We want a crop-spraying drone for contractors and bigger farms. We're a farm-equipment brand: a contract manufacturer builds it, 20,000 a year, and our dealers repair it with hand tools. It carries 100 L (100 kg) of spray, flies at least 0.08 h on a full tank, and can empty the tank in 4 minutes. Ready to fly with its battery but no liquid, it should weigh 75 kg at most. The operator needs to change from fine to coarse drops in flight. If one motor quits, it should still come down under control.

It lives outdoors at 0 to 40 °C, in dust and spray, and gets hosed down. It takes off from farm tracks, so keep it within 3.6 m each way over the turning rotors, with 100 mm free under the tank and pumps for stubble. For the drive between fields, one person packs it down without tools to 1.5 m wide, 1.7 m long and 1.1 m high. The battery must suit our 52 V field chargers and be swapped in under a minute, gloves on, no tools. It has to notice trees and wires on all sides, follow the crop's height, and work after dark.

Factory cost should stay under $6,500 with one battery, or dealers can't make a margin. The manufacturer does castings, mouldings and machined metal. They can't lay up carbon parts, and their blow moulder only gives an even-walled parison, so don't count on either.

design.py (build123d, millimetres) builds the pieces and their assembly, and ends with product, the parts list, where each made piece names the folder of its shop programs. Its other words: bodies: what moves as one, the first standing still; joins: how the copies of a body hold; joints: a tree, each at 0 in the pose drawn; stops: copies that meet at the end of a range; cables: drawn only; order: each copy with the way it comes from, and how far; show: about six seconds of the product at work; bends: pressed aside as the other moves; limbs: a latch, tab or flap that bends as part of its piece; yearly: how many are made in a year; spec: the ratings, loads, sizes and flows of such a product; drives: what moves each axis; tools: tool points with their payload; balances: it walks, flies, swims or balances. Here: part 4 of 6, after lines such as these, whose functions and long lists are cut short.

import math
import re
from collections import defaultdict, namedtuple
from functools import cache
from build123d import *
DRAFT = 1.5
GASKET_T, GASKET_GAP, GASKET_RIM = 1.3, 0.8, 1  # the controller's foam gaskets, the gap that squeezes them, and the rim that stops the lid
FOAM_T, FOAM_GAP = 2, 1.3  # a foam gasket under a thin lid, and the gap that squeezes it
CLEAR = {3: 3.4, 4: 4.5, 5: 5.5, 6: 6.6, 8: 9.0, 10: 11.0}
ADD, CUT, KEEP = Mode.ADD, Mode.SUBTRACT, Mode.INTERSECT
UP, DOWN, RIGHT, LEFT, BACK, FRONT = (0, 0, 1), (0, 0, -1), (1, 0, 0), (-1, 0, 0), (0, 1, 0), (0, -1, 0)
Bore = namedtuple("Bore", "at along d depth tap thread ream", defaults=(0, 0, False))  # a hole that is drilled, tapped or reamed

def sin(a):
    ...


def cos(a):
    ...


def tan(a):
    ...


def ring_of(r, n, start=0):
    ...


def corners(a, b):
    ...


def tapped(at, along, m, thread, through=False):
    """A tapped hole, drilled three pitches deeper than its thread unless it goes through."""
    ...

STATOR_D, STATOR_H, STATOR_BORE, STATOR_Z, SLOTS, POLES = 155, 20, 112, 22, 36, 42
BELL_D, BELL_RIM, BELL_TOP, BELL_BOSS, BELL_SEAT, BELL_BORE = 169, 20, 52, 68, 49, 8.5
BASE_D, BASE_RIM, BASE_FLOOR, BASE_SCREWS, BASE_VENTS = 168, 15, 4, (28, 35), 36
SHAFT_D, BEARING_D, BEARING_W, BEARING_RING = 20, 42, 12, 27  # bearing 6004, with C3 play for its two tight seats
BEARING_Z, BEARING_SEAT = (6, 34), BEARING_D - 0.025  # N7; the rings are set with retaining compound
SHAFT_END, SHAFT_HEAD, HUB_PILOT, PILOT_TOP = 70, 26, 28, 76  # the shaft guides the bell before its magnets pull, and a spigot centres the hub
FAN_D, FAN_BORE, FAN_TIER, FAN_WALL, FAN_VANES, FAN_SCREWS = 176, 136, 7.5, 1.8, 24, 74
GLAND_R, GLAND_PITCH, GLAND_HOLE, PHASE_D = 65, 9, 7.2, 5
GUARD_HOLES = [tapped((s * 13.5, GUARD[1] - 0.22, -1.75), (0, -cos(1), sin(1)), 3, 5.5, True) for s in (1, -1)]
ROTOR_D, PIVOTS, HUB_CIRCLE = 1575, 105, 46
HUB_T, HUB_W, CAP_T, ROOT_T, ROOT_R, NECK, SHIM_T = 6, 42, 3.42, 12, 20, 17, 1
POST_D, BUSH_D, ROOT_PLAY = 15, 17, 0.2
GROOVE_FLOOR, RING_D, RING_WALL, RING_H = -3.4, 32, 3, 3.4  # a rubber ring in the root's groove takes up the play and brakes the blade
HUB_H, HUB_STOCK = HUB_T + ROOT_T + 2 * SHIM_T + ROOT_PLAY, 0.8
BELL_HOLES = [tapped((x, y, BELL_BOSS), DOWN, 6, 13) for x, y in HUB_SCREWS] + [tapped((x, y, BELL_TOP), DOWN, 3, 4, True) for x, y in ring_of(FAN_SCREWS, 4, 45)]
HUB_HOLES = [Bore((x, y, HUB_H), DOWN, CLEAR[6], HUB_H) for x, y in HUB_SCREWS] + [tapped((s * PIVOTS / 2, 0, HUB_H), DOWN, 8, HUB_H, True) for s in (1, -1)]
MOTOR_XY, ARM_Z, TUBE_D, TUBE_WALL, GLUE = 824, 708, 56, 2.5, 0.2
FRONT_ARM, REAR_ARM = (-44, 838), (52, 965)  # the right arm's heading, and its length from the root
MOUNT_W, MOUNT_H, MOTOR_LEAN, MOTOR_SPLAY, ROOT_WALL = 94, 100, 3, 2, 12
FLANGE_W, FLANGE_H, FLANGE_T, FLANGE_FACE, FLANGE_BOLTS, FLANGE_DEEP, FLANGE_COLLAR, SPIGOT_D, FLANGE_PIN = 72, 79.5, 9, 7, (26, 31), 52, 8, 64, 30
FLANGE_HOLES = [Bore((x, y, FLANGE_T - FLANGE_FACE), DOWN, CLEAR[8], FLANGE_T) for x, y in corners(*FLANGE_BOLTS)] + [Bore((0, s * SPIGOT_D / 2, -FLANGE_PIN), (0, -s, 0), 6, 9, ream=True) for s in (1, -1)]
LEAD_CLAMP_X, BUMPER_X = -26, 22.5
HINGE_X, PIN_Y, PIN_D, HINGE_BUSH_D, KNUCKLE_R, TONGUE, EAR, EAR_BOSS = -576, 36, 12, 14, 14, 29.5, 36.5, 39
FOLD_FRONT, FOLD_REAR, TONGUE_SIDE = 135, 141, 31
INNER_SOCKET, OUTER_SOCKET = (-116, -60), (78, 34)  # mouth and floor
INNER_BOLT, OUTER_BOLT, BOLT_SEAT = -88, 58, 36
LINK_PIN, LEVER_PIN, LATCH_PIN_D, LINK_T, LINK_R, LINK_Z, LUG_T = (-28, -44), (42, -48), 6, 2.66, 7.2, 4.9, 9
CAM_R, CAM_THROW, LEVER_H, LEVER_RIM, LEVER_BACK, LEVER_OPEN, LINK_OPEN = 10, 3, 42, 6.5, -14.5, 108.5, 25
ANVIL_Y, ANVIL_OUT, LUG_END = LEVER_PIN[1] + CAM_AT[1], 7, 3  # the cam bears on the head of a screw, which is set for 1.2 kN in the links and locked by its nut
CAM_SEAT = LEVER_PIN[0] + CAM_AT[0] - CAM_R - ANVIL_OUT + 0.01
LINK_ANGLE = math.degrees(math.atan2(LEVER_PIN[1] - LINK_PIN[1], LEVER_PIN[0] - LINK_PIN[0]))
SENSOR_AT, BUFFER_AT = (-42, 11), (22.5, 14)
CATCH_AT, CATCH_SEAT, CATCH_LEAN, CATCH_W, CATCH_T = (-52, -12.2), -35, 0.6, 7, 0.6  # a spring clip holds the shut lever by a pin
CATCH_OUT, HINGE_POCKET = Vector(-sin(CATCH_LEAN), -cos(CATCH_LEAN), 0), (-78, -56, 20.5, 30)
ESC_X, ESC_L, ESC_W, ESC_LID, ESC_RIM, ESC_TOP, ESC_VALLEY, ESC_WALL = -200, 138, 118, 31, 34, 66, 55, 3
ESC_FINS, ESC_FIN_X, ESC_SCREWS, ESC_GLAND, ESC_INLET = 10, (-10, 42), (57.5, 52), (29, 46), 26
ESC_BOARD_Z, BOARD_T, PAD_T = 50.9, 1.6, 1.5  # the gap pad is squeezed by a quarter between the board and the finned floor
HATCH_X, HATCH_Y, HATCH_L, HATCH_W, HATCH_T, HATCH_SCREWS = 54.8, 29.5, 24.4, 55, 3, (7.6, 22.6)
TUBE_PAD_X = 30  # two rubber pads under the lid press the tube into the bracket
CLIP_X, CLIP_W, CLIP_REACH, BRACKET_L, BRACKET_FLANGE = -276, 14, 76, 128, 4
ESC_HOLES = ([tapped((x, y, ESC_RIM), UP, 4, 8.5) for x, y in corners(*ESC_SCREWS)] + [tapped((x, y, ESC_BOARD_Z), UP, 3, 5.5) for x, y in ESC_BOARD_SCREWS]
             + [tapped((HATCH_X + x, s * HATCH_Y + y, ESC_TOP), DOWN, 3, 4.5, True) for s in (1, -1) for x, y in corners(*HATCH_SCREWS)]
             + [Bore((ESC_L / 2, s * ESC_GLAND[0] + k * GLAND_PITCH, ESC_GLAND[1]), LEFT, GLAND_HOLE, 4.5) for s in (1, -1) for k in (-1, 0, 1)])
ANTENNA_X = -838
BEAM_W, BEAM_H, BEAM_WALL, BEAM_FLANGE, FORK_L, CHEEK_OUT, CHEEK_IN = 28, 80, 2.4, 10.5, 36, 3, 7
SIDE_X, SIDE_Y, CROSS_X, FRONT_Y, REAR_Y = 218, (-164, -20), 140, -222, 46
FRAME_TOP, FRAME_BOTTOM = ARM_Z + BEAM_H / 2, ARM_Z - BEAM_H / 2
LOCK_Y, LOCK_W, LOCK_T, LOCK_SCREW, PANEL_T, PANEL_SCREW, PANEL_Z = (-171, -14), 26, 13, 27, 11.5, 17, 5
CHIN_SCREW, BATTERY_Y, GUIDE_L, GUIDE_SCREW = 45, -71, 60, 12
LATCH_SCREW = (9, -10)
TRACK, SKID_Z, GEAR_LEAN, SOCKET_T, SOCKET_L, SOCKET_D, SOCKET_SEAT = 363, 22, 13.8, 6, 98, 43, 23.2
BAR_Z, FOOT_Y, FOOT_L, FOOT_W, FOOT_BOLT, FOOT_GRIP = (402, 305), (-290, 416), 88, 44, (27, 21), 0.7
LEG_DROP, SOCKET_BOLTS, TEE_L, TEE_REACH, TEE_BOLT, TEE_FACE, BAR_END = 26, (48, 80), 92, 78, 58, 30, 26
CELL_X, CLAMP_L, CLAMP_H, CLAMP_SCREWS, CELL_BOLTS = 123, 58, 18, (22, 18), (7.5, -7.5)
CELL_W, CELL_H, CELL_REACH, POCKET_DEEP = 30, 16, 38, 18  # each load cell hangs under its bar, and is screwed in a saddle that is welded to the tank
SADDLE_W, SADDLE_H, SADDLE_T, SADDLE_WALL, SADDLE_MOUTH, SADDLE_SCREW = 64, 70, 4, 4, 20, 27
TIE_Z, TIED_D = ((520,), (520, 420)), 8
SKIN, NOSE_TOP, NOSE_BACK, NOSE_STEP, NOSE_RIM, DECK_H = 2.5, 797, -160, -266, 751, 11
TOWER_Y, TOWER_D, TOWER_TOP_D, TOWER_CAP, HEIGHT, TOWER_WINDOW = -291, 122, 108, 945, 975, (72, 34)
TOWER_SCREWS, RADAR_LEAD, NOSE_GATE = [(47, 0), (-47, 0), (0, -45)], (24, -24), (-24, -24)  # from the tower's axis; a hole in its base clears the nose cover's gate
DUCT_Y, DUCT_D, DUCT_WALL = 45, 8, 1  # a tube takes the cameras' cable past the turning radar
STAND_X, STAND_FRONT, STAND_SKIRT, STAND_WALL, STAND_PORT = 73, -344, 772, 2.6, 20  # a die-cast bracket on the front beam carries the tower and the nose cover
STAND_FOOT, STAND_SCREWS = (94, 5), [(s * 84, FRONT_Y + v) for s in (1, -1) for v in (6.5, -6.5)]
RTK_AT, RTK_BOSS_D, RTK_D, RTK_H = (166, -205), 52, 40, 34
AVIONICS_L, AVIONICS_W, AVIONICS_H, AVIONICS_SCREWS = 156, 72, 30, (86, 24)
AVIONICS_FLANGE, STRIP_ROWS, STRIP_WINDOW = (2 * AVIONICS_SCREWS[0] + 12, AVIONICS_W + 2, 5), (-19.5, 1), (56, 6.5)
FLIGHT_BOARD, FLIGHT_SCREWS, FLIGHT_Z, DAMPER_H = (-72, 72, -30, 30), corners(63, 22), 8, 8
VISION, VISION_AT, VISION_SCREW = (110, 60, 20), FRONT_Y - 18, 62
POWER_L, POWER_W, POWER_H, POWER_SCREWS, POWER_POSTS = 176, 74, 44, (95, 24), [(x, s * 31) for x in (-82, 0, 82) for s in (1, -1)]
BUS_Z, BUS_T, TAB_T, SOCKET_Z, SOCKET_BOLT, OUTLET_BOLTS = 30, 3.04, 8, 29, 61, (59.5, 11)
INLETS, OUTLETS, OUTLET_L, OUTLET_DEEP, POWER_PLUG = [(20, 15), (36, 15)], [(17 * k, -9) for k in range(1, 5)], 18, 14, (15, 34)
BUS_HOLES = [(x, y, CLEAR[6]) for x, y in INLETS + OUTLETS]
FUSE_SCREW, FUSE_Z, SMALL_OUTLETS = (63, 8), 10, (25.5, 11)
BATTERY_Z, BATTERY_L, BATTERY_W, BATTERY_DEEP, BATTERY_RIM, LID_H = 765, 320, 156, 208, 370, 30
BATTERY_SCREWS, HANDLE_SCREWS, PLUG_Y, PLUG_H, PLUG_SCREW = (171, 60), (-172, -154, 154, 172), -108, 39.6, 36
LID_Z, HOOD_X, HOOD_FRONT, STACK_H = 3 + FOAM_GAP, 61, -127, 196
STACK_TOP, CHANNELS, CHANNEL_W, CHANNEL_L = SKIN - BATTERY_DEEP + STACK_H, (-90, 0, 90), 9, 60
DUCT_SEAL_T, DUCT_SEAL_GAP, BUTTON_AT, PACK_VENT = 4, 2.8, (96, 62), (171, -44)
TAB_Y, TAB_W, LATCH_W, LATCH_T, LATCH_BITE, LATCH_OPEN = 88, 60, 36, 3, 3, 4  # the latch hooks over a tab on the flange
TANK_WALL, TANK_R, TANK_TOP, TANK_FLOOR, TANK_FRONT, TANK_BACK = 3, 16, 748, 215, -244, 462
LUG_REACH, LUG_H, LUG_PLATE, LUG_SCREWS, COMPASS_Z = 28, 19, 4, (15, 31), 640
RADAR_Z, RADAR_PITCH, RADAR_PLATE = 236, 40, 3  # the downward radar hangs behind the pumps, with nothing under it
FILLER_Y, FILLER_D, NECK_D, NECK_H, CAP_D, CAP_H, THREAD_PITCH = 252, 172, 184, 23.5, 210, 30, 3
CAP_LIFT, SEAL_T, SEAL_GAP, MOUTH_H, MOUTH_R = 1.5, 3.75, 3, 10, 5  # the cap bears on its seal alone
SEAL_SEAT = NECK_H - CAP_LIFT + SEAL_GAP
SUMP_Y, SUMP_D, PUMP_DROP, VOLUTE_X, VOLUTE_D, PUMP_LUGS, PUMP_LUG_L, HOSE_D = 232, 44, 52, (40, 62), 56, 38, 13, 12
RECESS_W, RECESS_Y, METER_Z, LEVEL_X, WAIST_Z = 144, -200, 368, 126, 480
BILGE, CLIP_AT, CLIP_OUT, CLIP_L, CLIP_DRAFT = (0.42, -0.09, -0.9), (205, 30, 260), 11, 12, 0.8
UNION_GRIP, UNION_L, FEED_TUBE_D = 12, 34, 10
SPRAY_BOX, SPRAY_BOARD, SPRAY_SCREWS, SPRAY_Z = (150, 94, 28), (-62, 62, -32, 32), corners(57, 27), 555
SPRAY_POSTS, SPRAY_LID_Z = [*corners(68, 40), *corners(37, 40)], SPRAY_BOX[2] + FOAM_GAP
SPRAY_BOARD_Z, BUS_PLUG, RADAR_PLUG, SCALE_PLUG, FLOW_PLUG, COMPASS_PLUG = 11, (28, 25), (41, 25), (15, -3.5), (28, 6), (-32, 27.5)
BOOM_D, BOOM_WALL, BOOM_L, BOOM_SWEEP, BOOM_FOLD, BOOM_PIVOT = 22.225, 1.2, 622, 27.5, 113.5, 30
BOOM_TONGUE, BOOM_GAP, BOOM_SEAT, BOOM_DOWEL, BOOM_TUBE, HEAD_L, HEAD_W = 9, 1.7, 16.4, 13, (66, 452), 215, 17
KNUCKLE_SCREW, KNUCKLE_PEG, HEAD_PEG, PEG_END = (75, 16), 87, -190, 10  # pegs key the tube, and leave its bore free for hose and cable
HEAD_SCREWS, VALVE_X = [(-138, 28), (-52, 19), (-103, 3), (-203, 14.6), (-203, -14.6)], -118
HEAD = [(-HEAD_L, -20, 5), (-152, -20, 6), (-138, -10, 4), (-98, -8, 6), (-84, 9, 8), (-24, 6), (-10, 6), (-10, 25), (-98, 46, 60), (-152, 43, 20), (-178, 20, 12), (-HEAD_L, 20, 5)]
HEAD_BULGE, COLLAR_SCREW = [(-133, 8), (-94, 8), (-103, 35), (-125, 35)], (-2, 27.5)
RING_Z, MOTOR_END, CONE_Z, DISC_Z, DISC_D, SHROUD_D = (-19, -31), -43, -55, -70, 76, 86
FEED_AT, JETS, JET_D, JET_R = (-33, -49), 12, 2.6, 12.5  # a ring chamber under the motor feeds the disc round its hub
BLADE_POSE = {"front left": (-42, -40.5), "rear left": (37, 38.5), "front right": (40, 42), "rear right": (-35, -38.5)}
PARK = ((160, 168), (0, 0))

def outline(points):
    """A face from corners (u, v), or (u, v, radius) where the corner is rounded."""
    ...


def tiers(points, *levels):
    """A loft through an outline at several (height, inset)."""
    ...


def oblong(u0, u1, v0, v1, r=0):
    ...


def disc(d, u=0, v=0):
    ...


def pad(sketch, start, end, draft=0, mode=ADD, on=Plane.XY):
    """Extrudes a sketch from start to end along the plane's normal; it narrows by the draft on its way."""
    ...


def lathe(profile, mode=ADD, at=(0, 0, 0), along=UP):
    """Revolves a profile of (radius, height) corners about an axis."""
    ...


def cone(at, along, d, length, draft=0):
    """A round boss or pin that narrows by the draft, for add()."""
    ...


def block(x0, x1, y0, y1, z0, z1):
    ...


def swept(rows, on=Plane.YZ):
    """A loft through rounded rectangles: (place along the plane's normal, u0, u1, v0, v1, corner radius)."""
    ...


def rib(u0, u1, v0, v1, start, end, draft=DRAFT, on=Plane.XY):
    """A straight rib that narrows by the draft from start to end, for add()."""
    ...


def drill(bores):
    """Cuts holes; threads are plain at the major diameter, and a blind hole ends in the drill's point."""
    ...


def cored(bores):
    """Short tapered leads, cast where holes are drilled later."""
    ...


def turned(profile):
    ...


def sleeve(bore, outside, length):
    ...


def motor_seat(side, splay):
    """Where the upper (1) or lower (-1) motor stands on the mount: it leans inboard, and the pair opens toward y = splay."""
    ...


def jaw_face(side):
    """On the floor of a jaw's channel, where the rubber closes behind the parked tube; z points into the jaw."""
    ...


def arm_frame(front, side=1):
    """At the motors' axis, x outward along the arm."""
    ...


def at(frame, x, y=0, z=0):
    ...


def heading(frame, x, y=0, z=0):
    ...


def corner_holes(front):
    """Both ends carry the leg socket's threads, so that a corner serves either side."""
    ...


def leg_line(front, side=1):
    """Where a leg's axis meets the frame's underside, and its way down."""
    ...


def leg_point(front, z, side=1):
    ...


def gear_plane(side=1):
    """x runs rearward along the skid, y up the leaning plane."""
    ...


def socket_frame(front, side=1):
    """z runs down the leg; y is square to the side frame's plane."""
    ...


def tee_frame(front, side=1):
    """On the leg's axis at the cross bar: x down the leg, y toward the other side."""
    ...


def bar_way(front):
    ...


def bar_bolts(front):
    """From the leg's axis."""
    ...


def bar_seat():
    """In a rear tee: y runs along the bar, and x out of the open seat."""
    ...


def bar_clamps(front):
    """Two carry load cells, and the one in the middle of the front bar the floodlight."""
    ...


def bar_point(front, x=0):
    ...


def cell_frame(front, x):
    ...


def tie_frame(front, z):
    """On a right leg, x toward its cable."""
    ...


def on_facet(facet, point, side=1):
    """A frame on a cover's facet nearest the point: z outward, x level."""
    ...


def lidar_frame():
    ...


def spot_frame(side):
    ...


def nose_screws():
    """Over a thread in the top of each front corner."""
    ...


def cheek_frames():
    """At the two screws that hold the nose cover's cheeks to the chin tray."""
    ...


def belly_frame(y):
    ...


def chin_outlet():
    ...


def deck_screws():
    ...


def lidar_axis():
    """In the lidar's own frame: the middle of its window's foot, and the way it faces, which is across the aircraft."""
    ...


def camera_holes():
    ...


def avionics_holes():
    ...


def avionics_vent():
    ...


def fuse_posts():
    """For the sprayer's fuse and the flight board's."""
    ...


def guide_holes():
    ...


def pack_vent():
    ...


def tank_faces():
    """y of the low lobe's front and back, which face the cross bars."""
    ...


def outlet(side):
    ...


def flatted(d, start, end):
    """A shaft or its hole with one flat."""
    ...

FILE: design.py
# ---------------------------------------------------------------- booms

@cache
def make_boom_base(raw=False):
    """A round foot on the rear tee with a fork; x runs outward, and its two walls stop the open and the folded boom."""
    gap, reach = BOOM_TONGUE + BOOM_GAP, BOOM_PIVOT
    stop = (reach + 20 * cos(BOOM_SWEEP) - 12 * sin(BOOM_SWEEP), 20 * sin(BOOM_SWEEP) + 12 * cos(BOOM_SWEEP) + 0.05)
    folded = BOOM_FOLD - BOOM_SWEEP
    shut = (reach + 20 * cos(folded) - 12.05 * sin(folded), -20 * sin(folded) - 12 * cos(folded))
    with BuildPart() as part:
        lathe([(4.5, 0), (34, 0), (33.6, 4, 1), (28, 6), (4.7, 6)], along=RIGHT)
        for s in (1, -1):
            with BuildPart(mode=Mode.PRIVATE) as ear:
                pad(outline([(4, -24), (reach + 16, -13, 13), (reach + 16, 8, 12), (reach + 12, stop[1] + 4, 2), (4, stop[1] + 5.5)]), s * 5, s * 20)
                pad(outline([(4, s * (gap - 0.25)), (50, s * (gap + 0.2)), (50, s * (gap + 5.4)), (4, s * (gap + 5.9))]), -40, 40, mode=KEEP, on=Plane.XZ)
            add(ear.part)
        add(swept([(4, shut[1] - 0.4, shut[1] + 4, -12, 12, 0), (shut[0] - 0.4, shut[1], shut[1] + 3.6, -12, 12, 0)]))
        add(swept([(4, stop[1] - 0.5, stop[1] + 5, -12, 12, 0), (stop[0], stop[1], stop[1] + 3.6, -12, 12, 0)]))
        if not raw:
            drill(boom_base_holes())
    return part.part


def boom_base_holes():
    return [Bore((BOOM_PIVOT, 0, 17), DOWN, 8.1, 34), Bore((0, BOOM_DOWEL, 0), RIGHT, 4.1, 6.5)]


@cache
def make_friction_washer():
    """Squeezed between tongue and fork, it brakes the boom."""
    return sleeve(8.4, 24, 2)


def knuckle_body(wall=0):
    with BuildPart() as part:
        lathe([(0, 22 + wall), (17 - wall / 2, 23 + wall), (23.5 - wall, 30 + wall / 2), (25 - wall, 68 - wall / 2), (22 - wall, 70 - wall / 2), (15.5 - wall, 100 - wall), (0, 101 - wall)], along=RIGHT)
        if not wall:
            lathe([(14, 97), (17.5, 97.2), (17.5, 99.8), (14, 100.05)], along=RIGHT)
    return part.part


def knuckle_screws():
    return [(KNUCKLE_SCREW[0], s * KNUCKLE_SCREW[1]) for s in (1, -1)]


def hose_slot():
    return swept([(5, 26.5, 47, -10.2, 10.2, 4), (26, 27.5, 46, -9.2, 9.2, 3)], Plane.XY)


def knuckle_half(lower):
    """The halves close round the boom's tube and form the tongue; hose and cable enter through the lower one."""
    x = KNUCKLE_SCREW[0]
    with BuildPart() as part:
        add(knuckle_body())
        pad(outline([(-12, -12, 11.8), (26, -12), (26, 12), (-12, 12, 11.8)]), 0, BOOM_TONGUE, 1)
        add(knuckle_body(2.6), mode=CUT)
        pad(oblong(8, 20.5, -8.5, 8.5, 2), 0, BOOM_TONGUE - 3, 2, CUT)
        lathe([(6.6, 0), (9.4, 0), (9.2, BOOM_TONGUE - 3), (6.8, BOOM_TONGUE - 3)], CUT)
        add([boss & knuckle_body(1) for boss in (rib(x - 1.4, x + 1.4, -30, 30, 30, 0, 0.6), *(cone((u, v, 0), UP, 9.2 if lower else 6.8, 25, -1) for u, v in knuckle_screws()))])
        add(cone((BOOM_TUBE[0], 0, 0), RIGHT, BOOM_D, 80), mode=CUT)
        add(cone((KNUCKLE_PEG, 0, PEG_END), UP, 4.3, 7, -1))
        add([block(-20, 110, -30, 30, 0, -30), cone((0, 0, 0), UP, 8.3, BOOM_TONGUE, 0.6)], mode=CUT)
        for u, v in knuckle_screws():
            lathe([(0, 0), (1.6, 0), (1.7, 7), (3, 7), (3.2, 25), (0, 25)] if lower else [(0, 0), (1.25, 0), (1.15, 10), (0, 10)], CUT, (u, v, 0))
        if lower:
            add(hose_slot(), mode=CUT)
    return part.part


@cache
def make_knuckle_upper():
    return knuckle_half(False)


@cache
def make_knuckle_lower():
    return knuckle_half(True)


def boom_holes():
    return [Bore((KNUCKLE_PEG, 0, 12), DOWN, CLEAR[4], 25), Bore((BOOM_L + HEAD_PEG, 12, 0), FRONT, CLEAR[4], 25)]


@cache
def make_boom_tube():
    with BuildPart() as part:
        pad(disc(BOOM_D) - disc(BOOM_D - 2 * BOOM_WALL), *BOOM_TUBE, on=Plane.YZ)
        drill(boom_holes())
    return part.part


def head_body(wall=0):
    """The head's half on the +z side; x along the boom from the atomizer's axis, y up."""
    with BuildPart() as part:
        add(tiers(HEAD, (-wall, wall), (HEAD_W - 4 - wall / 2, wall + 0.35), (HEAD_W - wall, wall / 2 + 3.6)))
        lathe([(0, -10.6 + wall), (27 - wall, -10 + wall), (27 - wall, 8), (24 - wall, 22 - wall, 8 - wall), (0, 29 - wall)], along=BACK)
        add(tiers(HEAD_BULGE, (HEAD_W - wall - 0.2, wall / 3), (HEAD_W - wall + 2.4, wall / 3 + 5)))
        add(block(-300, 50, -60, 60, -wall, -40), mode=CUT)
    return part.part


def head_seats():
    return [cone((-HEAD_L - 1, 0, 0), RIGHT, BOOM_D, HEAD_L + 1 - BOOM_L + BOOM_TUBE[1]), cone((0, -12, 0), BACK, 30, 8), cone((VALVE_X, -14, 0), BACK, 12, 10)]


def head_half(screwed):
    """The screws pass through one half and bite in the other."""
    with BuildPart() as part:
        add(head_body())
        add(head_body(2.4), mode=CUT)
        add([boss & head_body(1.2) for boss in (rib(-177, -174.6, -30, 30, HEAD_W, 0, 0.6), *(cone((x, y, 0), UP, 6.8, HEAD_W, -1) for x, y in HEAD_SCREWS))])
        add(head_seats(), mode=CUT)
        add(cone((HEAD_PEG, 0, PEG_END), UP, 4.3, HEAD_W - PEG_END - 1, -1))
        y, seat = COLLAR_SCREW
        lathe([(1.75, 20.05), (3.4, 20.05), (3.6, 25.8), (3.4, seat), (1.85, seat)], at=(0, y, 0))
        add(cone((0, y, seat), DOWN, 3.7, seat - 20, 0.6), mode=CUT)
        add([cone((x, y, 0), UP, 2.5, 11, 0.6) if screwed else cone((x, y, HEAD_W), DOWN, 3.5, HEAD_W, 0.6) for x, y in HEAD_SCREWS], mode=CUT)
    return part.part


@cache
def make_head_front():
    return head_half(False)


@cache
def make_head_back():
    return mirror(head_half(True), Plane.XY)


@cache
def make_spray_valve():
    """Its neck is caught between the head's halves; the inlet lies inside the head, outlet and vent cock below it."""
    with BuildPart() as part:
        lathe([(0, -34), (10, -34), (10, -10.4), (5.95, -10.4), (5.95, -5.6), (8, -5.6), (8, 14), (0, 14)])
        add([cone((0, 0, 3), LEFT, 15, 18), cone((-24, 0, -25), RIGHT, 15, 50)])
        add(block(-26, -18, -4, 4, -42, -25))
    return part.part


@cache
def make_atomizer_motor():
    """Sealed motor; its collar is caught inside the head, and keyed by a screw from each side."""
    with BuildPart() as part:
        lathe([(0, 4), (20, 4), (20, -7.5), (14.95, -7.5), (14.95, -10.62), (25, -10.62), (25, MOTOR_END), (4, MOTOR_END), (4, -28), (0, -28)])
        add([cone((0, s * 20, COLLAR_SCREW[0]), (0, -s, 0), 3, 7) for s in (1, -1)], mode=CUT)
    return part.part


@cache
def make_atomizer_shaft():
    with BuildPart() as part:
        add([cone((0, 0, -28), DOWN, 7.95, -DISC_Z - 36), flatted(7.95, DISC_Z + 0.3, DISC_Z + 8)])
        add(cone((0, 0, DISC_Z), UP, 4, 11), mode=CUT)
    return part.part


@cache
def make_atomizer_ring():
    return turned([(24.4, RING_Z[0]), (27.6, RING_Z[0]), (27.4, RING_Z[1]), (24.55, RING_Z[1])])


def jets(grow=0):
    return [cone((x, y, CONE_Z), DOWN, JET_D + grow, 2.6, 1) for x, y in ring_of(JET_R, JETS, 15)]


@cache
def make_shroud(raw=False):
    """Cup and cone under the motor, whose end closes the ring chamber; the chamber's floor has jets round the disc's hub."""
    top, rim, under, (x, z) = RING_Z[1], DISC_Z + 2.6, CONE_Z - 2.6, FEED_AT
    with BuildPart() as part:
        lathe([(25.3, top), (27.5, top), (27.9, CONE_Z), (SHROUD_D / 2 - 0.1, rim + 2.4), (SHROUD_D / 2, rim), (SHROUD_D / 2 - 2.6, rim), (26.6, under), (5.3, under),
               (5.1, MOTOR_END), (7.3, MOTOR_END), (7.5, CONE_Z), (24.8, CONE_Z), (25.05, MOTOR_END)])
        add([Rot(0, 0, a) * swept([(CONE_Z - 3, 27.2, 31.4, -1, 1, 0), (CONE_Z + 2.5, 27.2, 29.4, -0.8, 0.8, 0)], Plane.XY) for a in range(-150, 151, 10)])
        add(cone((-26, 0, z), LEFT, 16, -26 - x, DRAFT))
        add(jets(), mode=CUT)
        cored(shroud_holes()) if raw else drill(shroud_holes())
    return part.part


def shroud_holes():
    return [tapped((FEED_AT[0], 0, FEED_AT[1]), RIGHT, 10, 9, True)]


@cache
def make_feed_fitting():
    """Its M10 stud is below z = 0, and its collet grips the feed tube above."""
    with BuildPart() as part:
        lathe([(3.5, -7.5), (5, -7.5), (5, 0), (7, 0), (7, 15), (6.2, 15), (6.2, 17), (FEED_TUBE_D / 2, 17), (FEED_TUBE_D / 2, 3), (3.5, 3)])
        pad(outline(ring_of(7 / cos(30), 6)) - disc(12), 1, 7)
    return part.part

@cache
def make_spray_disc():
    """Flat disc with 24 ribs that fling the liquid off its rim."""
    with BuildPart() as part:
        lathe([(2.2, -2), (DISC_D / 2, -2), (DISC_D / 2 - 0.1, 0), (7.4, 0), (7.1, 8), (2.2, 8)])
        add([Rot(0, 0, a) * rib(16, DISC_D / 2 - 0.6, -0.7, 0.7, 0, 1.8, 3) for a in range(0, 360, 15)])
        add(flatted(8, 0.3, 8), mode=CUT)
    return part.part


# ---------------------------------------------------------------- assembly

PLACES, BODIES = defaultdict(list), defaultdict(list)
JOINS, JOINTS, STOPS, BENDS, DRIVES, CABLES, ORDER, FOLDED = [], [], [], [], [], [], [], {}
FLIP = Rot(180, 0, 0)


def spot(point, normal=UP, x_dir=None):
    return Plane(point, x_dir=x_dir, z_dir=normal).location


def over(bores, grip=0):
    """Where screws sit that pass through grip into these holes."""
    return [spot(Vector(b.at) - Vector(b.along) * grip, -Vector(b.along)) for b in bores]


def listed(vector):
    return [round(c, 4) for c in vector]


class Bench:
    """A group of pieces that is built aside: notes each copy's place, body and joins, and the step that fits it."""

    def __init__(self, name, frame=Location(), body="frame"):
        self.name, self.frame, self.body, self.steps = name, frame, body, []

    def copy(self, piece, place, body=None):
        PLACES[piece].append(self.frame * place)
        BODIES[body or self.body].append(f"{piece}-{len(PLACES[piece])}")
        return BODIES[body or self.body][-1]

    def step(self, copies, way=UP, travel=80, aside=()):
        out = heading(self.frame, *way).normalized()
        move = {"path": [listed(out * travel), *(listed(heading(self.frame, *leg)) for leg in aside)]} if aside else {"from": listed(out), "travel": travel}
        self.steps.append({"put": copies, **(move if self.steps else {})})

    def put(self, piece, place=Location(), way=None, travel=80, body=None, **joins):
        """The piece comes along its own z, unless a way is given."""
        name = self.copy(piece, place, body)
        self.step([name], way or heading(place, 0, 0, 1), travel)
        JOINS.extend([name, other, kind] for kind, others in joins.items() for other in ([others] if isinstance(others, str) else others))
        return name

    def screw(self, piece, places, body=None, aside=(), back=0):
        """Screws that point the same way go in at one step; some are brought in from aside."""
        ways = defaultdict(list)
        for place in places:
            ways[tuple(listed(heading(place, 0, 0, 1)))].append(self.copy(piece, place, body))
        for way, copies in ways.items():
            self.step(copies, way, float((piece + "x10").split("x")[1]) + 2 + back, aside)

    def bolt(self, size, place, grip, nut_from=None):
        """Where room is short, the nut is held in its place from aside before the screw goes in."""
        nut, seat = "Nut " + size.split("x")[0], place * Pos(0, 0, -grip) * FLIP
        if nut_from:
            self.put(nut, seat, nut_from, 100)
        self.screw("Screw " + size, [place])
        if not nut_from:
            self.screw(nut, [seat])

    def fit(self, group, way=UP, travel=120):
        ORDER.append({"group": group.name, "steps": group.steps})
        self.step(["@" + group.name], way, travel)

    def joint(self, name, on, place, kind="hinge", **more):
        frame = self.frame * place
        JOINTS.append({"name": name, "type": kind, "on": on, "moves": name, "at": listed(at(frame, 0)), "axis": listed(heading(frame, 0, 0, 1)), **more})

    def drive(self, name, on, place, motor, rated, peak, rpm):
        self.joint(name, on, place)
        DRIVES.append({"joint": name, "by": motor, "rated": rated, "peak": peak, "speed": 6 * rpm})


def turn_of(angle):
    return (angle + 180) % 360 - 180


def add_motor(arm, name, seat, level, hand, azimuth, park):
    """An outrunner and its rotor on the upper (1) or lower (-1) seat; hand 1 turns anticlockwise seen from above."""
    fixed, rotor = Bench(name + " stator", arm.frame * seat, arm.body), name + " rotor"
    base = fixed.put("Motor base")
    for z, way in zip(BEARING_Z, (DOWN, UP)):
        if way == UP:
            fixed.put("Bearing spacer", Pos(0, 0, BEARING_Z[0] + BEARING_W), body=rotor)
        rings = [fixed.copy("Bearing outer ring", Pos(0, 0, z)), fixed.copy("Bearing inner ring", Pos(0, 0, z), rotor)]
        fixed.step(rings, way)
        JOINS.append([rings[0], base, "press"])
    fixed.put("Motor shaft", way=DOWN, body=rotor, press=[f"Bearing inner ring-{len(PLACES['Bearing inner ring']) - k}" for k in (0, 1)])
    stator = [fixed.copy(piece, Pos(0, 0, STATOR_Z)) for piece in ("Stator", "Winding")]
    fixed.step(stator)
    JOINS.append([stator[0], base, "glue"])
    fixed.put("Lead gland", Pos(0, GLAND_R, 0) * FLIP, travel=20, glue=base)
    fixed.screw("Button screw M3x6", over(GUARD_HOLES))
    out = heading(seat, 0, 0, 1)
    arm.fit(fixed, out)
    arm.screw("Screw with thread lock M5x12", [seat * Pos(x, y, BASE_FLOOR) for x, y in corners(*BASE_SCREWS)])

    x, y, _ = heading(fixed.frame.inverse(), cos(azimuth), sin(azimuth))
    seat = seat * Rot(0, 0, math.degrees(math.atan2(y, x)))
    cup = Bench(name + " bell", arm.frame * seat, rotor)
    bell = cup.put("Bell")
    magnets = cup.put("Magnet ring", Pos(0, 0, STATOR_Z - 1), DOWN, glue=bell)
    cup.put("Fan ring", Pos(0, 0, BELL_TOP))
    cup.put("Fan cover", Pos(0, 0, BELL_TOP + FAN_TIER))
    cup.screw("Button screw M3x20", over(BELL_HOLES[4:], 2 * FAN_TIER))
    arm.fit(cup, out)
    arm.screw("Screw with thread lock M8x20", [seat * Pos(0, 0, PILOT_TOP)], rotor)
    upright = Location() if level > 0 else FLIP
    cup.drive(rotor, arm.body, upright, [stator[0], magnets], 18.75, 37.5, 3120)

    prop = Bench(name + " propeller", arm.frame * seat * Pos(0, 0, BELL_BOSS), rotor)
    hub = prop.put("Hub")
    lie = math.degrees(math.atan2(*list(heading(arm.frame, 1))[1::-1])) + park
    parked = {rotor: turn_of(2 * (lie + 90 - azimuth)) / 2}
    for k in (0, 1):
        pivot, blade = Rot(0, 0, 180 * k) * Pos(PIVOTS / 2, 0, HUB_T), f"{name} blade {k + 1}"
        root = pivot * Pos(0, 0, SHIM_T + ROOT_T / 2 + ROOT_PLAY * (level > 0)) * upright
        leaf = Bench(blade + " unit", prop.frame * root, blade)
        kind = "Blade" if hand > 0 else "Left-hand blade"
        inserts = [leaf.copy(piece, Location()) for piece in ("Root plate", kind + " core")]
        leaf.step(inserts)
        wing = leaf.put(kind, overmould=inserts)
        leaf.put("Blade bush", Pos(0, 0, -ROOT_T / 2), press=inserts[0])
        ring = leaf.put("Friction ring", Pos(0, 0, GROOVE_FLOOR - RING_H), DOWN)
        washers = [prop.put("Blade washer", pivot)]
        prop.fit(leaf)
        washers.append(prop.put("Blade washer", pivot * Pos(0, 0, SHIM_T + ROOT_T + ROOT_PLAY)))
        prop.joint(blade, rotor, root, range=[-90, 90], holds_by=[ring, washers[level < 0]])
        STOPS.extend({"joint": blade, "at": a, "between": [wing, hub]} for a in (-90, 90))
        parked[blade] = round(turn_of(lie - azimuth - parked[rotor] - 180 * k))
    prop.put("Hub cap", Pos(0, 0, HUB_H))
    prop.screw("Screw with thread lock M8x16", over(HUB_HOLES[4:], CAP_T))
    arm.fit(prop, out)
    arm.screw("Screw with thread lock M6x35", [seat * place for place in over(BELL_HOLES[:4], HUB_H + CAP_T)], rotor)
    return parked


def add_controller(arm, frame):
    unit = Bench(arm.name + " controller", arm.frame * frame, arm.body)
    case = unit.put("Controller case")
    unit.put("Thermal pad", Pos(0, 0, ESC_VALLEY - ESC_WALL - PAD_T), DOWN, glue=case)
    unit.put("Controller board", Pos(0, 0, ESC_BOARD_Z) * FLIP)
    unit.screw("Button screw M3x6", over(ESC_HOLES[4:10], BOARD_T))
    for s in (1, -1):
        unit.put("Lead gland", Pos(ESC_L / 2 - (ESC_GLAND[1] - ESC_RIM) * tan(DRAFT), s * ESC_GLAND[0], ESC_GLAND[1]) * Rot(0, 90 - DRAFT, 0) * Rot(0, 0, 90), glue=case)
        unit.put("Terminal gasket", Pos(HATCH_X, s * HATCH_Y, ESC_TOP))
        unit.put("Terminal cover", Pos(HATCH_X, s * HATCH_Y, ESC_TOP + GASKET_GAP))
    unit.screw("Screw with thread lock M3x8", over(ESC_HOLES[10:18], HATCH_T + GASKET_GAP))
    arm.put("Controller bracket", frame, heading(frame, 0, 0, -1))
    saddle = Bench(arm.name + " controller lid", unit.frame, arm.body)
    lid = saddle.put("Controller lid")
    saddle.put("Cable seal", Pos(0, 0, ESC_LID - 7), travel=20, press=lid)
    for s in (1, -1):
        saddle.put("Tube pad", Pos(s * TUBE_PAD_X, 0, ESC_LID), DOWN, 20, glue=lid)
    arm.fit(saddle, heading(frame, 0, 0, 1))
    arm.put("Controller gasket", frame * Pos(0, 0, ESC_RIM - GASKET_GAP))
    arm.fit(unit, heading(frame, 0, 0, 1))
    arm.screw("Screw M4x14", [frame * place for place in over(ESC_HOLES[:4], ESC_WALL + BRACKET_FLANGE)])


def add_flange(arm, place, tube):
    flange = arm.put("Arm flange", place, heading(place, 0, 0, -1), glue=tube)
    arm.put("Dowel 6x60", place * spot((0, -30, -FLANGE_PIN), BACK), press=flange)


def screw_flange(bench, place):
    for bores, way in ((FLANGE_HOLES[:2], 60), (FLANGE_HOLES[2:4], -60)):
        bench.screw("Screw with thread lock M8x20", [place * screw for screw in over(bores)], aside=[heading(place, 0, way, 100)])


def arm_sides(front, side):
    """On which side of the arm (y) the hinge pin, the controller and the motors' wider gap lie."""
    return (side if front else -side), side, (-side if front else side)


def arm_name(front, side):
    return ("front " if front else "rear ") + ("right" if side > 0 else "left")


def add_arm(frame, front, side):
    name, (pin, esc, splay) = arm_name(front, side), arm_sides(front, side)
    length, fold = (FRONT_ARM if front else REAR_ARM)[1], FOLD_FRONT if front else FOLD_REAR
    hinge = Pos(HINGE_X, 0, 0) * Rot(90 - 90 * pin, 0, 0)

    outer = Bench(name + " outer arm", arm_frame(front, side), name + " arm")
    tube = outer.put("Outer tube", Pos(HINGE_X + OUTER_SOCKET[1], 0, 0) * Rot(90 - 90 * esc, 0, 0))
    jaws = spot((CLIP_X, 0, 0), LEFT, (0, -esc, 0))
    clip = outer.put("Arm clip", jaws, travel=300, glue=tube)
    for s in (1, -1):
        outer.put("Clip pad" if front else "Clip button", jaws * jaw_face(s), heading(jaws * jaw_face(s), 0, 0, -1), 20, glue=clip)
    tongue = outer.put("Outer hinge half", hinge, LEFT, glue=tube)
    outer.bolt("M6x80", Pos(HINGE_X + OUTER_BOLT, 0, BOLT_SEAT), 2 * BOLT_SEAT)
    for s in (1, -1):
        outer.put("Hinge bush", hinge * spot((0, PIN_Y, s * (TONGUE - 15)), (0, 0, s)), press=tongue)
    outer.put("Thin nut M5", hinge * spot((CAM_SEAT, ANVIL_Y, 0), RIGHT, BACK), travel=20)
    anvil = outer.put("Hexagon screw M5x16", hinge * spot((CAM_SEAT + ANVIL_OUT - 3.5, ANVIL_Y, 0), RIGHT, BACK), travel=18)
    lean = 0.7 / TONGUE
    stop = outer.put("Fold buffer", hinge * spot((BUFFER_AT[0], TONGUE_SIDE - BUFFER_AT[1] * lean, BUFFER_AT[1]), (0, -1, -lean)), (0, pin, 0), glue=tongue) if front else tongue
    end = spot((-MOUNT_W / 2 - FLANGE_FACE, 0, 0), LEFT, BACK)
    add_flange(outer, end, tube)
    holder = outer.put("Motor mount" if splay > 0 else "Mirrored motor mount", way=RIGHT)
    screw_flange(outer, end)
    add_controller(outer, Pos(ESC_X, 0, 0) * Rot(-90 * esc, 0, 0))
    for piece, place, screw, holes in (("Arm light", spot((MOUNT_W / 2, 0, 0), RIGHT, UP), "Tapping screw 2.9x9.5", [(17, 0, 5), (-17, 0, 5)]),
                                       ("Lead clamp", spot((LEAD_CLAMP_X, esc * MOUNT_W / 2, 0), (0, esc, 0), RIGHT), "Screw M4x14", [(0, 0, PHASE_D + 4)])):
        outer.put(piece, place)
        outer.screw(screw, [place * Pos(hole) for hole in holes])
    outer.put("Mount bumper", spot((BUMPER_X, esc * MOUNT_W / 2, 0), (0, esc, 0), RIGHT), travel=20, glue=holder)
    parked = {}
    for level, azimuth in zip((1, -1), BLADE_POSE[name]):
        seat = motor_seat(level, splay) * Rot(0, 0, 90 - 90 * level * esc)
        parked |= add_motor(outer, f"{name} {'upper' if level > 0 else 'lower'}", seat, level, -level * side * (1 if front else -1), azimuth, side * PARK[not front][level < 0])

    inner = Bench(name + " whole arm", outer.frame)
    tube = inner.put("Front tube" if front else "Rear tube", Pos(-length - FLANGE_DEEP, 0, 0))
    if not front:
        ring = inner.put("Antenna ring", spot((ANTENNA_X - CLIP_W / 2, 0, 0), RIGHT, DOWN), LEFT, 220, glue=tube)
        inner.put("Radio antenna", spot((ANTENNA_X, 0, 0.07 - TUBE_D / 2 - 16), DOWN), glue=ring)
    root = spot((-length, 0, 0), RIGHT, BACK)
    add_flange(inner, root, tube)
    fork = inner.put("Inner hinge half", hinge, RIGHT, glue=tube)
    inner.bolt("M6x80", Pos(HINGE_X + INNER_BOLT, 0, BOLT_SEAT), 2 * BOLT_SEAT)
    inner.put("Lock sensor", hinge * spot((SENSOR_AT[0], -34.5, SENSOR_AT[1]), FRONT), glue=fork)
    perch = hinge * spot((CATCH_AT[0], CATCH_SEAT, CATCH_AT[1]), CATCH_OUT, Vector(UP).cross(CATCH_OUT))
    catch = inner.put("Lever catch", perch)
    inner.screw("Screw with thread lock M3x8", [perch * Pos(0, 0, CATCH_T)], back=14)
    inner.fit(outer, RIGHT)
    pivot = Pos(HINGE_X, pin * PIN_Y, EAR_BOSS)
    inner.put("Hinge pin", pivot, travel=100)
    inner.screw("Nut M10", [pivot * Pos(0, 0, -2 * EAR_BOSS) * FLIP])

    link, lever, top = name + " link", name + " lever", LINK_Z + LINK_T
    links = [inner.put("Latch link", hinge * Pos(*LINK_PIN, z) * Rot(0, 0, LINK_ANGLE), (0, -pin, 0), body=link) for z in (LINK_Z, -top)]
    inner.put("Link pin", hinge * Pos(*LINK_PIN, top))
    inner.put("E-clip", hinge * Pos(*LINK_PIN, -top - 0.82) * Rot(0, 0, 90), (0, -pin, 0), 15)
    handle = Bench(lever, inner.frame * hinge * Pos(*LEVER_PIN), lever)
    grip = handle.put("Latch lever")
    cam = handle.put("Latch cam", way=BACK, glue=grip)
    handle.put("Magnet", spot((SENSOR_AT[0] - LEVER_PIN[0], LEVER_BACK + 12, SENSOR_AT[1]), BACK), glue=grip)
    catch_pin = handle.put("Dowel 6x45", Pos(CATCH_AT[0] - LEVER_PIN[0], 0, -22.5), press=grip)
    BENDS.append([catch, catch_pin])
    inner.fit(handle, (0, -pin, 0))
    inner.put("Lever pin", hinge * Pos(*LEVER_PIN, LEVER_H / 2), body=lever)
    inner.put("E-clip", hinge * Pos(*LEVER_PIN, -LEVER_H / 2 - 0.82) * Rot(0, 0, 90), (0, -pin, 0), 15, lever)
    inner.joint(link, "frame", hinge * Pos(*LINK_PIN) * FLIP, range=[0, LINK_OPEN], after={lever: LEVER_OPEN}, holds_by="hand")
    inner.joint(lever, link, hinge * Pos(*LEVER_PIN), range=[0, LEVER_OPEN], holds_by=[catch, catch_pin])
    first = {**({} if front else FOLDED[arm_name(True, side)]), **parked, lever: LEVER_OPEN, link: LINK_OPEN}
    FOLDED[name] = {**first, outer.body: fold}
    inner.joint(outer.body, "frame", hinge * Pos(0, PIN_Y), range=[0, fold], after=first, holds_by=[cam, anvil])
    STOPS.extend([{"joint": outer.body, "at": 0, "between": [tongue, fork]}, {"joint": outer.body, "at": fold, "between": [stop, fork]},
                  {"joint": link, "at": LINK_OPEN, "between": [links[0], fork]}, {"joint": lever, "at": 0, "between": [grip, fork]},
                  {"joint": link, "at": 0, "between": [links[0], tongue]}, {"joint": lever, "at": LEVER_OPEN, "between": [grip, links[0]]}])
    frame.fit(inner, heading(inner.frame, 1))
    screw_flange(frame, inner.frame * root)


def handed(side):
    """A corner serves the left side upside down."""
    return Pos(0, 0, ARM_Z) * Rot(0, 90 - 90 * side, 0)


def avionics_frame():
    return spot((0, FRONT_Y - BEAM_W / 2 - FOAM_GAP, ARM_Z), FRONT, RIGHT)


def power_frame():
    return spot((0, FRONT_Y + BEAM_W / 2, ARM_Z), BACK, LEFT)


def outlet_frame(pole, way):
    """At the mouth of one of a pole's four sockets under the power box, z outward."""
    return power_frame() * spot((-pole * OUTLETS[way][0], -POWER_W / 2 - OUTLET_L, BUS_Z - TAB_T / 2), FRONT)


def add_power_box(frame):
    """Both sockets are bedded in sealant and bolted; the bars are screwed to their tabs, metal on metal."""
    power, wall = Bench("power module", power_frame()), POWER_W / 2
    box = power.put("Power box")
    for piece, post in zip(("Fuse holder", "Flight fuse holder"), fuse_posts()):
        power.put(piece, Pos(*post, FUSE_Z) * Rot(0, 0, 180))
        power.screw("Tapping screw 2.9x9.5", [Pos(*post, FUSE_Z + 2)])
    for piece, side, (x, z) in (("Battery socket", 1, (SOCKET_BOLT, SOCKET_Z)), ("Arm sockets", -1, OUTLET_BOLTS)):
        unit = [power.copy(piece, Location()), *([power.copy("Socket insert", spot((0, wall + 15.7, SOCKET_Z), BACK, RIGHT))] if side > 0 else [])]
        power.step(unit, (0, side, 0))
        JOINS.append([unit[0], box, "glue"])
        for s in (1, -1):
            head, grip = spot((s * x, side * (wall + 4), z), (0, side, 0), RIGHT), 7.4 + 0.5 * (POWER_H - z) / (POWER_H - 3)
            power.screw("Screw M4x14", [head])
            power.screw("Nut M4", [head * Pos(0, 0, -grip) * FLIP], aside=[(0, 0, POWER_H)], back=19 if side < 0 else -4)
    for half in (Pos(0, 0, BUS_Z), Pos(0, 0, BUS_Z + BUS_T) * Rot(0, 180, 0)):
        power.put("Bus bar", half, UP)
    power.screw("Screw with thread lock M6x10", [Pos(s * x, y, BUS_Z + BUS_T) for s in (1, -1) for x, y, d in BUS_HOLES])
    power.put("Power gasket", Pos(0, 0, POWER_H))
    power.put("Power lid", Pos(0, 0, POWER_H + FOAM_GAP))
    power.screw("Tapping screw 4.2x13", [Pos(x, y, POWER_H + FOAM_GAP + SKIN) for x, y in POWER_POSTS])
    frame.fit(power, BACK, 60)
    frame.screw("Tapping screw 4.2x13", [power.frame * Pos(x, y, 3) for x, y in corners(*POWER_SCREWS)])


def build_frame():
    frame = Bench("centre frame")
    back = Bench("rear of the frame")
    front_beam, rear_beam = frame.put("Front beam", Pos(0, FRONT_Y, ARM_Z)), back.put("Rear beam", Pos(0, REAR_Y, ARM_Z))
    for side in (1, -1):
        fork = frame.put("Front corner", handed(side), (side, 0, 0), glue=front_beam)
        side_beam = frame.put("Side beam", Pos(side * SIDE_X, sum(SIDE_Y) / 2, ARM_Z) * Rot(0, 0, 90), BACK, glue=fork)
        back.put("Rear corner", handed(side), (side, 0, 0), glue=[rear_beam, side_beam])
    frame.fit(back, BACK)
    frame.screw("Button screw with thread lock M5x40", [handed(side) * place for side in (1, -1) for front in (True, False) for place in over(b for b in corner_holes(front) if b.d == CLEAR[5])])
    add_power_box(frame)
    frame.put("Vision computer", Pos(0, VISION_AT, FRAME_TOP))
    frame.screw("Tapping screw 4.2x13", [Pos(s * VISION_SCREW, FRONT_Y, FRAME_TOP + 3) for s in (1, -1)])

    frame.put("Battery latch", way=FRONT)
    frame.screw("Tapping screw 4.2x13", [spot((s * LATCH_SCREW[0], REAR_Y - BEAM_W / 2 - 2.5, ARM_Z + LATCH_SCREW[1]), FRONT) for s in (1, -1)], back=14)

    avionics = Bench("avionics module", avionics_frame())
    case = avionics.put("Avionics case")
    for y in STRIP_ROWS:
        avionics.put("Socket strip", Pos(0, y, AVIONICS_H), glue=case)
    avionics.screw("Breather", over([avionics_vent()]))
    for x, y in FLIGHT_SCREWS:
        avionics.put("Board damper", Pos(x, y, FLIGHT_Z + BOARD_T), DOWN, 30)
    avionics.put("Flight board", Pos(0, 0, FLIGHT_Z), DOWN)
    avionics.screw("Button screw M3x6", over(avionics_holes(), BOARD_T + DAMPER_H))
    avionics.put("Avionics gasket", Pos(0, 0, -FOAM_T), DOWN, glue=case)
    frame.fit(avionics, FRONT)
    frame.screw("Tapping screw 4.2x13", [avionics.frame * Pos(x, y, 3) for x, y in corners(*AVIONICS_SCREWS)])

    for side in (1, -1):
        guide = Pos(0, BATTERY_Y, 0) * Rot(0, 0, 90 - 90 * side)
        frame.put("Battery guide", guide)
        frame.screw("Tapping screw 4.2x13", [guide * place for place in over(guide_holes())])
        for y in LOCK_Y:
            post = spot((side * (SIDE_X + BEAM_W / 2 + CHEEK_OUT), y, ARM_Z), (side, 0, 0), UP)
            frame.put("Side post", post)
            frame.put("Side catch", post * Pos(LOCK_SCREW, 0, LOCK_T))
            frame.screw("Button screw M4x8", [post * Pos(x, 0, 2.5) for x in (0, -LOCK_SCREW)])
            frame.screw("Button screw M4x20", [post * Pos(LOCK_SCREW, 0, LOCK_T + 3)])
    return frame


def add_side_panels(craft):
    """The left one's screws also hold the radio module."""
    for side, screw, seat in ((1, "Tapping screw 4.2x13", 2.5), (-1, "Tapping screw 4.2x22", PANEL_T + 3)):
        panel = spot((side * (SIDE_X + BEAM_W / 2), sum(SIDE_Y) / 2, ARM_Z + PANEL_Z), (side, 0, 0), UP)
        craft.put("Side panel", panel)
        if side < 0:
            craft.put("Radio module", panel * Pos(0, 0, PANEL_T))
        craft.screw(screw, [panel * Pos(s * PANEL_SCREW, 0, seat) for s in (1, -1)])


def add_sensor(bench, piece, place, pitch, *with_it):
    """Screwed to a cover from the inside."""
    sensor = bench.copy(piece, place)
    bench.step([sensor, *with_it], heading(place, 0, 0, 1))
    bench.screw("Button screw M4x8", [place * Pos(0, s * pitch / 2, -SKIN) * FLIP for s in (1, -1)])
    return sensor


def add_covers(craft):
    """The tower is screwed to its bracket from below, before the chin is closed."""
    tower = Bench("tower", Pos(0, TOWER_Y, NOSE_TOP))
    base = tower.put("Tower base")
    radar = [tower.copy("Radar motor", Pos(0, 0, 2.5)), tower.copy("Radar antenna", Pos(0, 0, 2.5), "radar")]
    tower.step(radar)
    JOINS.append([radar[0], base, "glue"])
    tower.drive("radar", "frame", Location(), radar, 0.05, 0.15, 900)
    tower.put("Cable duct", Pos(0, DUCT_Y, 2.5), travel=20, glue=base)
    radome = tower.put("Radome", travel=150, glue=base)
    top = Pos(0, 0, TOWER_CAP - NOSE_TOP)
    cap = tower.put("Camera cap", top, glue=radome)
    for place in over(camera_holes(), -0.35):
        tower.put("Fisheye camera", top * place, glue=cap)

    nose = Bench("nose")
    cover = nose.put("Nose cover")
    for x, y in nose_screws():
        nose.put("Compression limiter", Pos(x, y, FRAME_TOP), DOWN, 20, press=cover)
    add_sensor(nose, "Lidar", lidar_frame(), 40, nose.copy("Lidar window", lidar_frame() * spot(*lidar_axis())))
    for s in (1, -1):
        boss = Pos(s * RTK_AT[0], RTK_AT[1], NOSE_TOP)
        nose.put("RTK receiver", boss)
        nose.screw("Nut M8", [boss * Pos(0, 0, -SKIN) * FLIP])
    craft.put("Tower bracket")
    craft.screw("Screw with thread lock M5x12", [Pos(x, y, FRAME_TOP + STAND_FOOT[1]) for x, y in STAND_SCREWS])
    craft.fit(nose, UP, 150)
    craft.screw("Button screw M6x12", [Pos(x, y, FRAME_TOP + 2.5) for x, y in nose_screws()])
    craft.fit(tower)
    craft.screw("Tapping screw 4.2x16", [spot((x, TOWER_Y + y, NOSE_TOP - SKIN - STAND_WALL), DOWN) for x, y in TOWER_SCREWS], aside=[(0, -250, 0)], back=145)
    craft.put("Deck cover", Pos(0, 0, FRAME_TOP))
    craft.screw("Tapping screw 4.2x13", [Pos(x, y, FRAME_TOP + 2.5) for x, y in deck_screws()])

    chin = Bench("chin")
    tray = chin.put("Chin tray")
    chin.put("Grommet", chin_outlet(), press=tray)
    for piece, place, pitch in (("Spotlight", spot_frame(1), 26), ("Spotlight", spot_frame(-1), 26), ("Pilot camera", belly_frame(-328), 40)):
        add_sensor(chin, piece, place, pitch)
    craft.fit(chin, DOWN, 110)
    craft.screw("Tapping screw 4.2x13", [spot((s * CHIN_SCREW, FRONT_Y, FRAME_BOTTOM - 2.5), DOWN) for s in (1, -1)], aside=[(0, -250, 0)], back=55)
    craft.screw("Tapping screw 4.2x13", cheek_frames())


def add_battery(craft):
    pack = Bench("battery pack", Pos(0, BATTERY_Y, BATTERY_Z), "battery")
    case = pack.put("Battery case")
    stack = pack.put("Cell stack", Pos(0, 0, SKIN - BATTERY_DEEP), travel=230, glue=case)
    pack.screw("Breather", over([pack_vent()]))
    pack.put("Duct gasket", Pos(0, 0, STACK_TOP), glue=stack)
    pack.put("Battery gasket", Pos(0, 0, 3))
    lid = pack.put("Battery lid", Pos(0, 0, LID_Z))
    pack.put("Power button", Pos(*BUTTON_AT, LID_Z + LID_H), snap=lid)
    pack.screw("Tapping screw 4.2x13", [spot((x, y, 0), DOWN) for x, y in corners(*BATTERY_SCREWS)])
    pack.put("Battery plug", Pos(0, PLUG_Y, LID_Z + LID_H + 4 - SKIN - PLUG_H), DOWN, glue=case)  # its collar is bedded in sealant
    for piece, z in (("Sealing washer", 4), ("Button screw M4x8", 5)):
        pack.screw(piece, [Pos(s * PLUG_SCREW, PLUG_Y, LID_Z + LID_H + z) for s in (1, -1)])
    pack.put("Battery handle", spot((0, 0, LID_Z + LID_H), FRONT, RIGHT), UP)
    pack.screw("Tapping screw 4.2x13", [Pos(x, 0, LID_Z + LID_H + 3.5) for x in HANDLE_SCREWS])
    pack.joint("battery", "frame", Location(), "slide", range=[0, BATTERY_DEEP + 60], comes_out=True, after={"battery latch": LATCH_OPEN}, holds_by="hand")
    STOPS.append({"joint": "battery", "at": 0, "between": [case, "Battery guide-1"]})
    craft.fit(pack, UP, BATTERY_DEEP + 60)


def meter_frame():
    return Pos(0, RECESS_Y - LUG_REACH, METER_Z)


def compass_frame():
    return Pos(0, TANK_BACK + LUG_REACH, COMPASS_Z) * Rot(0, 0, 180)


def radar_frame():
    """On the downward radar's back, z toward the ground."""
    return spot((0, tank_faces()[1] + LUG_REACH, RADAR_Z), DOWN, BACK)


def clip_frame(side):
    """Under the tank's bevel: y away from it, z rearward along the hose."""
    face = on_facet((Vector(258, TANK_FRONT, 312), BILGE), CLIP_AT, side)
    out = heading(face, 0, 0, 1)
    return Plane(face.position, x_dir=out.cross(Vector(BACK)), z_dir=out.cross(Vector(BACK)).cross(out)).location * Rot(CLIP_DRAFT, 0, 0)


def spray_frame():
    return spot((0, TANK_BACK, SPRAY_Z), BACK, LEFT)


def pump_frame(side):
    return spot((side * VOLUTE_X[1], SUMP_Y, TANK_FLOOR - PUMP_DROP), (side, 0, 0), UP)

def add_tank(craft):
    tank = craft.put("Tank")
    craft.put("Filler neck", Pos(0, FILLER_Y, TANK_TOP), weld=tank)
    manifold = craft.put("Pump manifold", Pos(0, SUMP_Y, TANK_FLOOR), DOWN, weld=tank)
    craft.put("Strainer", Pos(0, SUMP_Y, TANK_FLOOR + TANK_WALL), travel=600, snap=tank)
    for piece, place in (("Flow meter", meter_frame()), ("Compass", compass_frame())):
        craft.put("Tank lug", place * Rot(0, 0, 180) * Pos(0, -LUG_REACH, 0), heading(place, 0, -1), 10, weld=tank)
        craft.put(piece, place, heading(place, 0, -1))
        craft.screw("Screw with thread lock M5x12", [place * Pos(0, LUG_REACH - y, LUG_PLATE) for y in LUG_SCREWS])
    for side in (1, -1):
        craft.put("Hose union", spot(outlet(side) + Vector(0, SUMP_Y, TANK_FLOOR), FRONT), travel=20, press=manifold)  # its collet grips the outlet
        craft.put("Hose clip", clip_frame(side), heading(clip_frame(side), 0, 1), weld=tank)
        for front in (True, False):
            craft.put("Tank saddle", cell_frame(front, side * CELL_X), FRONT if front else BACK, 40, weld=tank)
    probe = Pos(LEVEL_X, SUMP_Y, TANK_FLOOR + TANK_WALL)
    for piece in ("Sensor seal", "Level sensor"):
        craft.step([craft.copy(piece, probe)], UP, 50, [(-LEVEL_X, 0, 0), (0, 0, 560)])
    craft.screw("Nut M10", [probe * Pos(0, 0, -TANK_WALL) * FLIP], back=6)

    box = spray_frame()
    craft.put("Spray box", box, weld=tank)
    craft.put("Spray board", box * Pos(0, 0, SPRAY_BOARD_Z))
    craft.screw("Tapping screw 2.9x9.5", [box * Pos(x, y, SPRAY_BOARD_Z + BOARD_T) for x, y in SPRAY_SCREWS])
    craft.put("Spray gasket", box * Pos(0, 0, SPRAY_BOX[2]))
    door = Bench("spray box lid", box * Pos(0, 0, SPRAY_LID_Z))
    lid = door.put("Spray lid")
    door.put("Socket strip", Pos(0, STRIP_ROWS[0], SKIN), glue=lid)
    JOINS.append([add_sensor(door, "Small radar", Pos(0, 17, SKIN) * Rot(0, 0, 90), RADAR_PITCH), lid, "glue"])  # bedded in sealant
    craft.fit(door, BACK)
    craft.screw("Tapping screw 4.2x13", [door.frame * Pos(x, y, SKIN) for x, y in SPRAY_POSTS])
    craft.put("Radar bracket", Pos(0, tank_faces()[1], RADAR_Z), BACK, 10, weld=tank)
    craft.put("Small radar", radar_frame())
    craft.screw("Screw with thread lock M4x8", [radar_frame() * Pos(0, s * RADAR_PITCH / 2, -RADAR_PLATE) * FLIP for s in (1, -1)])

    for side, name in ((1, "right pump"), (-1, "left pump")):
        pump = Bench(name + " unit", pump_frame(side))
        motor = [pump.copy("Pump motor", Location()), pump.copy("Pump rotor", Location(), name)]
        pump.step(motor)
        pump.put("Pump seal", way=DOWN, travel=20)
        pump.put("Impeller", Pos(0, 0, -7.5) * FLIP, body=name)
        pump.screw("Screw with thread lock M4x8", [Pos(0, 0, -16) * FLIP], name)
        pump.drive(name, "frame", Location(), motor, 0.25, 0.6, 9000)
        craft.fit(pump, (side, 0, 0), 40)
        for piece, z, turn in (("Screw M5x25", 4, Location()), ("Washer M5", -PUMP_LUG_L, FLIP), ("Nut M5", -PUMP_LUG_L - 1, FLIP)):
            craft.screw(piece, [pump.frame * Pos(s * PUMP_LUGS, 0, z) * turn for s in (1, -1)])

    top = Bench("filler cap", Pos(0, FILLER_Y, TANK_TOP + CAP_LIFT), "cap")
    cap = top.put("Tank cap")
    top.put("Cap seal", Pos(0, 0, SEAL_SEAT - SEAL_T), DOWN, press=cap)
    top.put("Vent knob", Pos(0, 0, CAP_H + 22), snap=cap)
    top.joint("cap", "frame", Location(), "screw", pitch=THREAD_PITCH, range=[0, 2400], comes_out=True)
    craft.fit(top, UP, 40)


def cross_bar_unit(front):
    bar = Bench("front cross bar" if front else "rear cross bar", bar_point(front))
    bar.put("Front bar" if front else "Rear bar")
    for x in bar_clamps(front):
        for half in (Pos(x, 0, 0), Pos(x, 0, 0) * FLIP):
            bar.put("Bar clamp", half)
        bar.screw("Tapping screw 2.9x16", [Pos(x, 0, 0) * half * Pos(s * CLAMP_SCREWS[0], CLAMP_SCREWS[1], 8) for half in (Location(), FLIP) for s in (1, -1)])
    return bar


def add_cell(bench, front, x):
    """It slides in under its clamp, and is bolted from below."""
    cell = bench.frame.inverse() * cell_frame(front, x)
    bench.put("Load cell", cell, heading(cell, 0, -1))
    for u in CELL_BOLTS:
        bench.bolt("M5x60", cell * Pos(u, 0, 0) * FLIP, CELL_H + 2 * CLAMP_H, heading(cell, 0, -1))


def screw_saddles(craft, front):
    for piece, z in (("Washer M5", SADDLE_WALL), ("Screw with thread lock M5x16", SADDLE_WALL + 1)):
        craft.screw(piece, [cell_frame(front, x) * Pos(0, SADDLE_SCREW, -z) * FLIP for x in (CELL_X, -CELL_X)])


def bolt_bar(craft, front):
    for side in (1, -1):
        away, tee = -side if front else side, tee_frame(front, side)
        for u in bar_bolts(front):
            craft.bolt("M5x45", tee * spot(bar_way(front) * u + Vector(0, 0, 18.5 * away), (0, 0, away)), 37, heading(tee, 1) if front else None)


def add_gear(craft):
    """The rear cells and the rear bar go in last, and come out again while the aircraft stands on its feet."""
    bar = cross_bar_unit(True)
    bar.put("Floodlight", Pos(0, 0, -CLAMP_H), DOWN)
    bar.screw("Screw with thread lock M5x45", [Pos(u, 0, CLAMP_H) for u in CELL_BOLTS])
    for x in (CELL_X, -CELL_X):
        add_cell(bar, True, x)
    craft.fit(bar, FRONT)
    screw_saddles(craft, True)
    for side, hand in ((1, "right"), (-1, "left")):
        leg, plane = Bench(hand + " landing gear"), gear_plane(side).location
        tube = leg.put(hand.title() + " gear tube", plane)
        for front, end in ((True, "Front"), (False, "Rear")):
            up, tee, socket = -leg_line(front, side)[1], tee_frame(front, side), socket_frame(front, side)
            leg.put(end + " tee", tee, up, 560)
            leg.bolt("M5x55", tee * Pos(32, 0, 23.5), 47)
            leg.put(f"{end} {hand} socket", socket, up)
            for s in SOCKET_BOLTS:
                leg.bolt("M6x55", socket * spot((0, side * SOCKET_SEAT, s), (0, side, 0)), 2 * SOCKET_SEAT)
            foot = plane * spot((FOOT_Y[not front], 0, 0), BACK, RIGHT if front else LEFT)
            leg.put("Foot", foot, heading(foot, 0, 0, -1), clamp=tube)
            leg.bolt("M5x55", foot * spot((FOOT_BOLT[0], FOOT_W / 2, FOOT_BOLT[1]), BACK), FOOT_W)
        craft.fit(leg, (side, 0, 0))
    bolt_bar(craft, True)
    craft.fit(cross_bar_unit(False), heading(tee_frame(False), *bar_seat().x_dir))
    bolt_bar(craft, False)
    for x in (CELL_X, -CELL_X):
        add_cell(craft, False, x)
    screw_saddles(craft, False)
    for front in (True, False):
        for z in TIE_Z[not front]:
            tie = craft.copy("Cable tie", tie_frame(front, z))
            craft.steps.append({"put": [tie], "in_place": "tied"})
            JOINS.append([tie, "Right gear tube-1", "tie"])


def boom_frame(side):
    """At the pivot: x along the open boom, z up."""
    return Pos(leg_point(False, BAR_Z[1], side) + Vector(side * (TEE_FACE + BOOM_PIVOT), 0, 0)) * Rot(0, 0, 90 - side * (90 - BOOM_SWEEP))
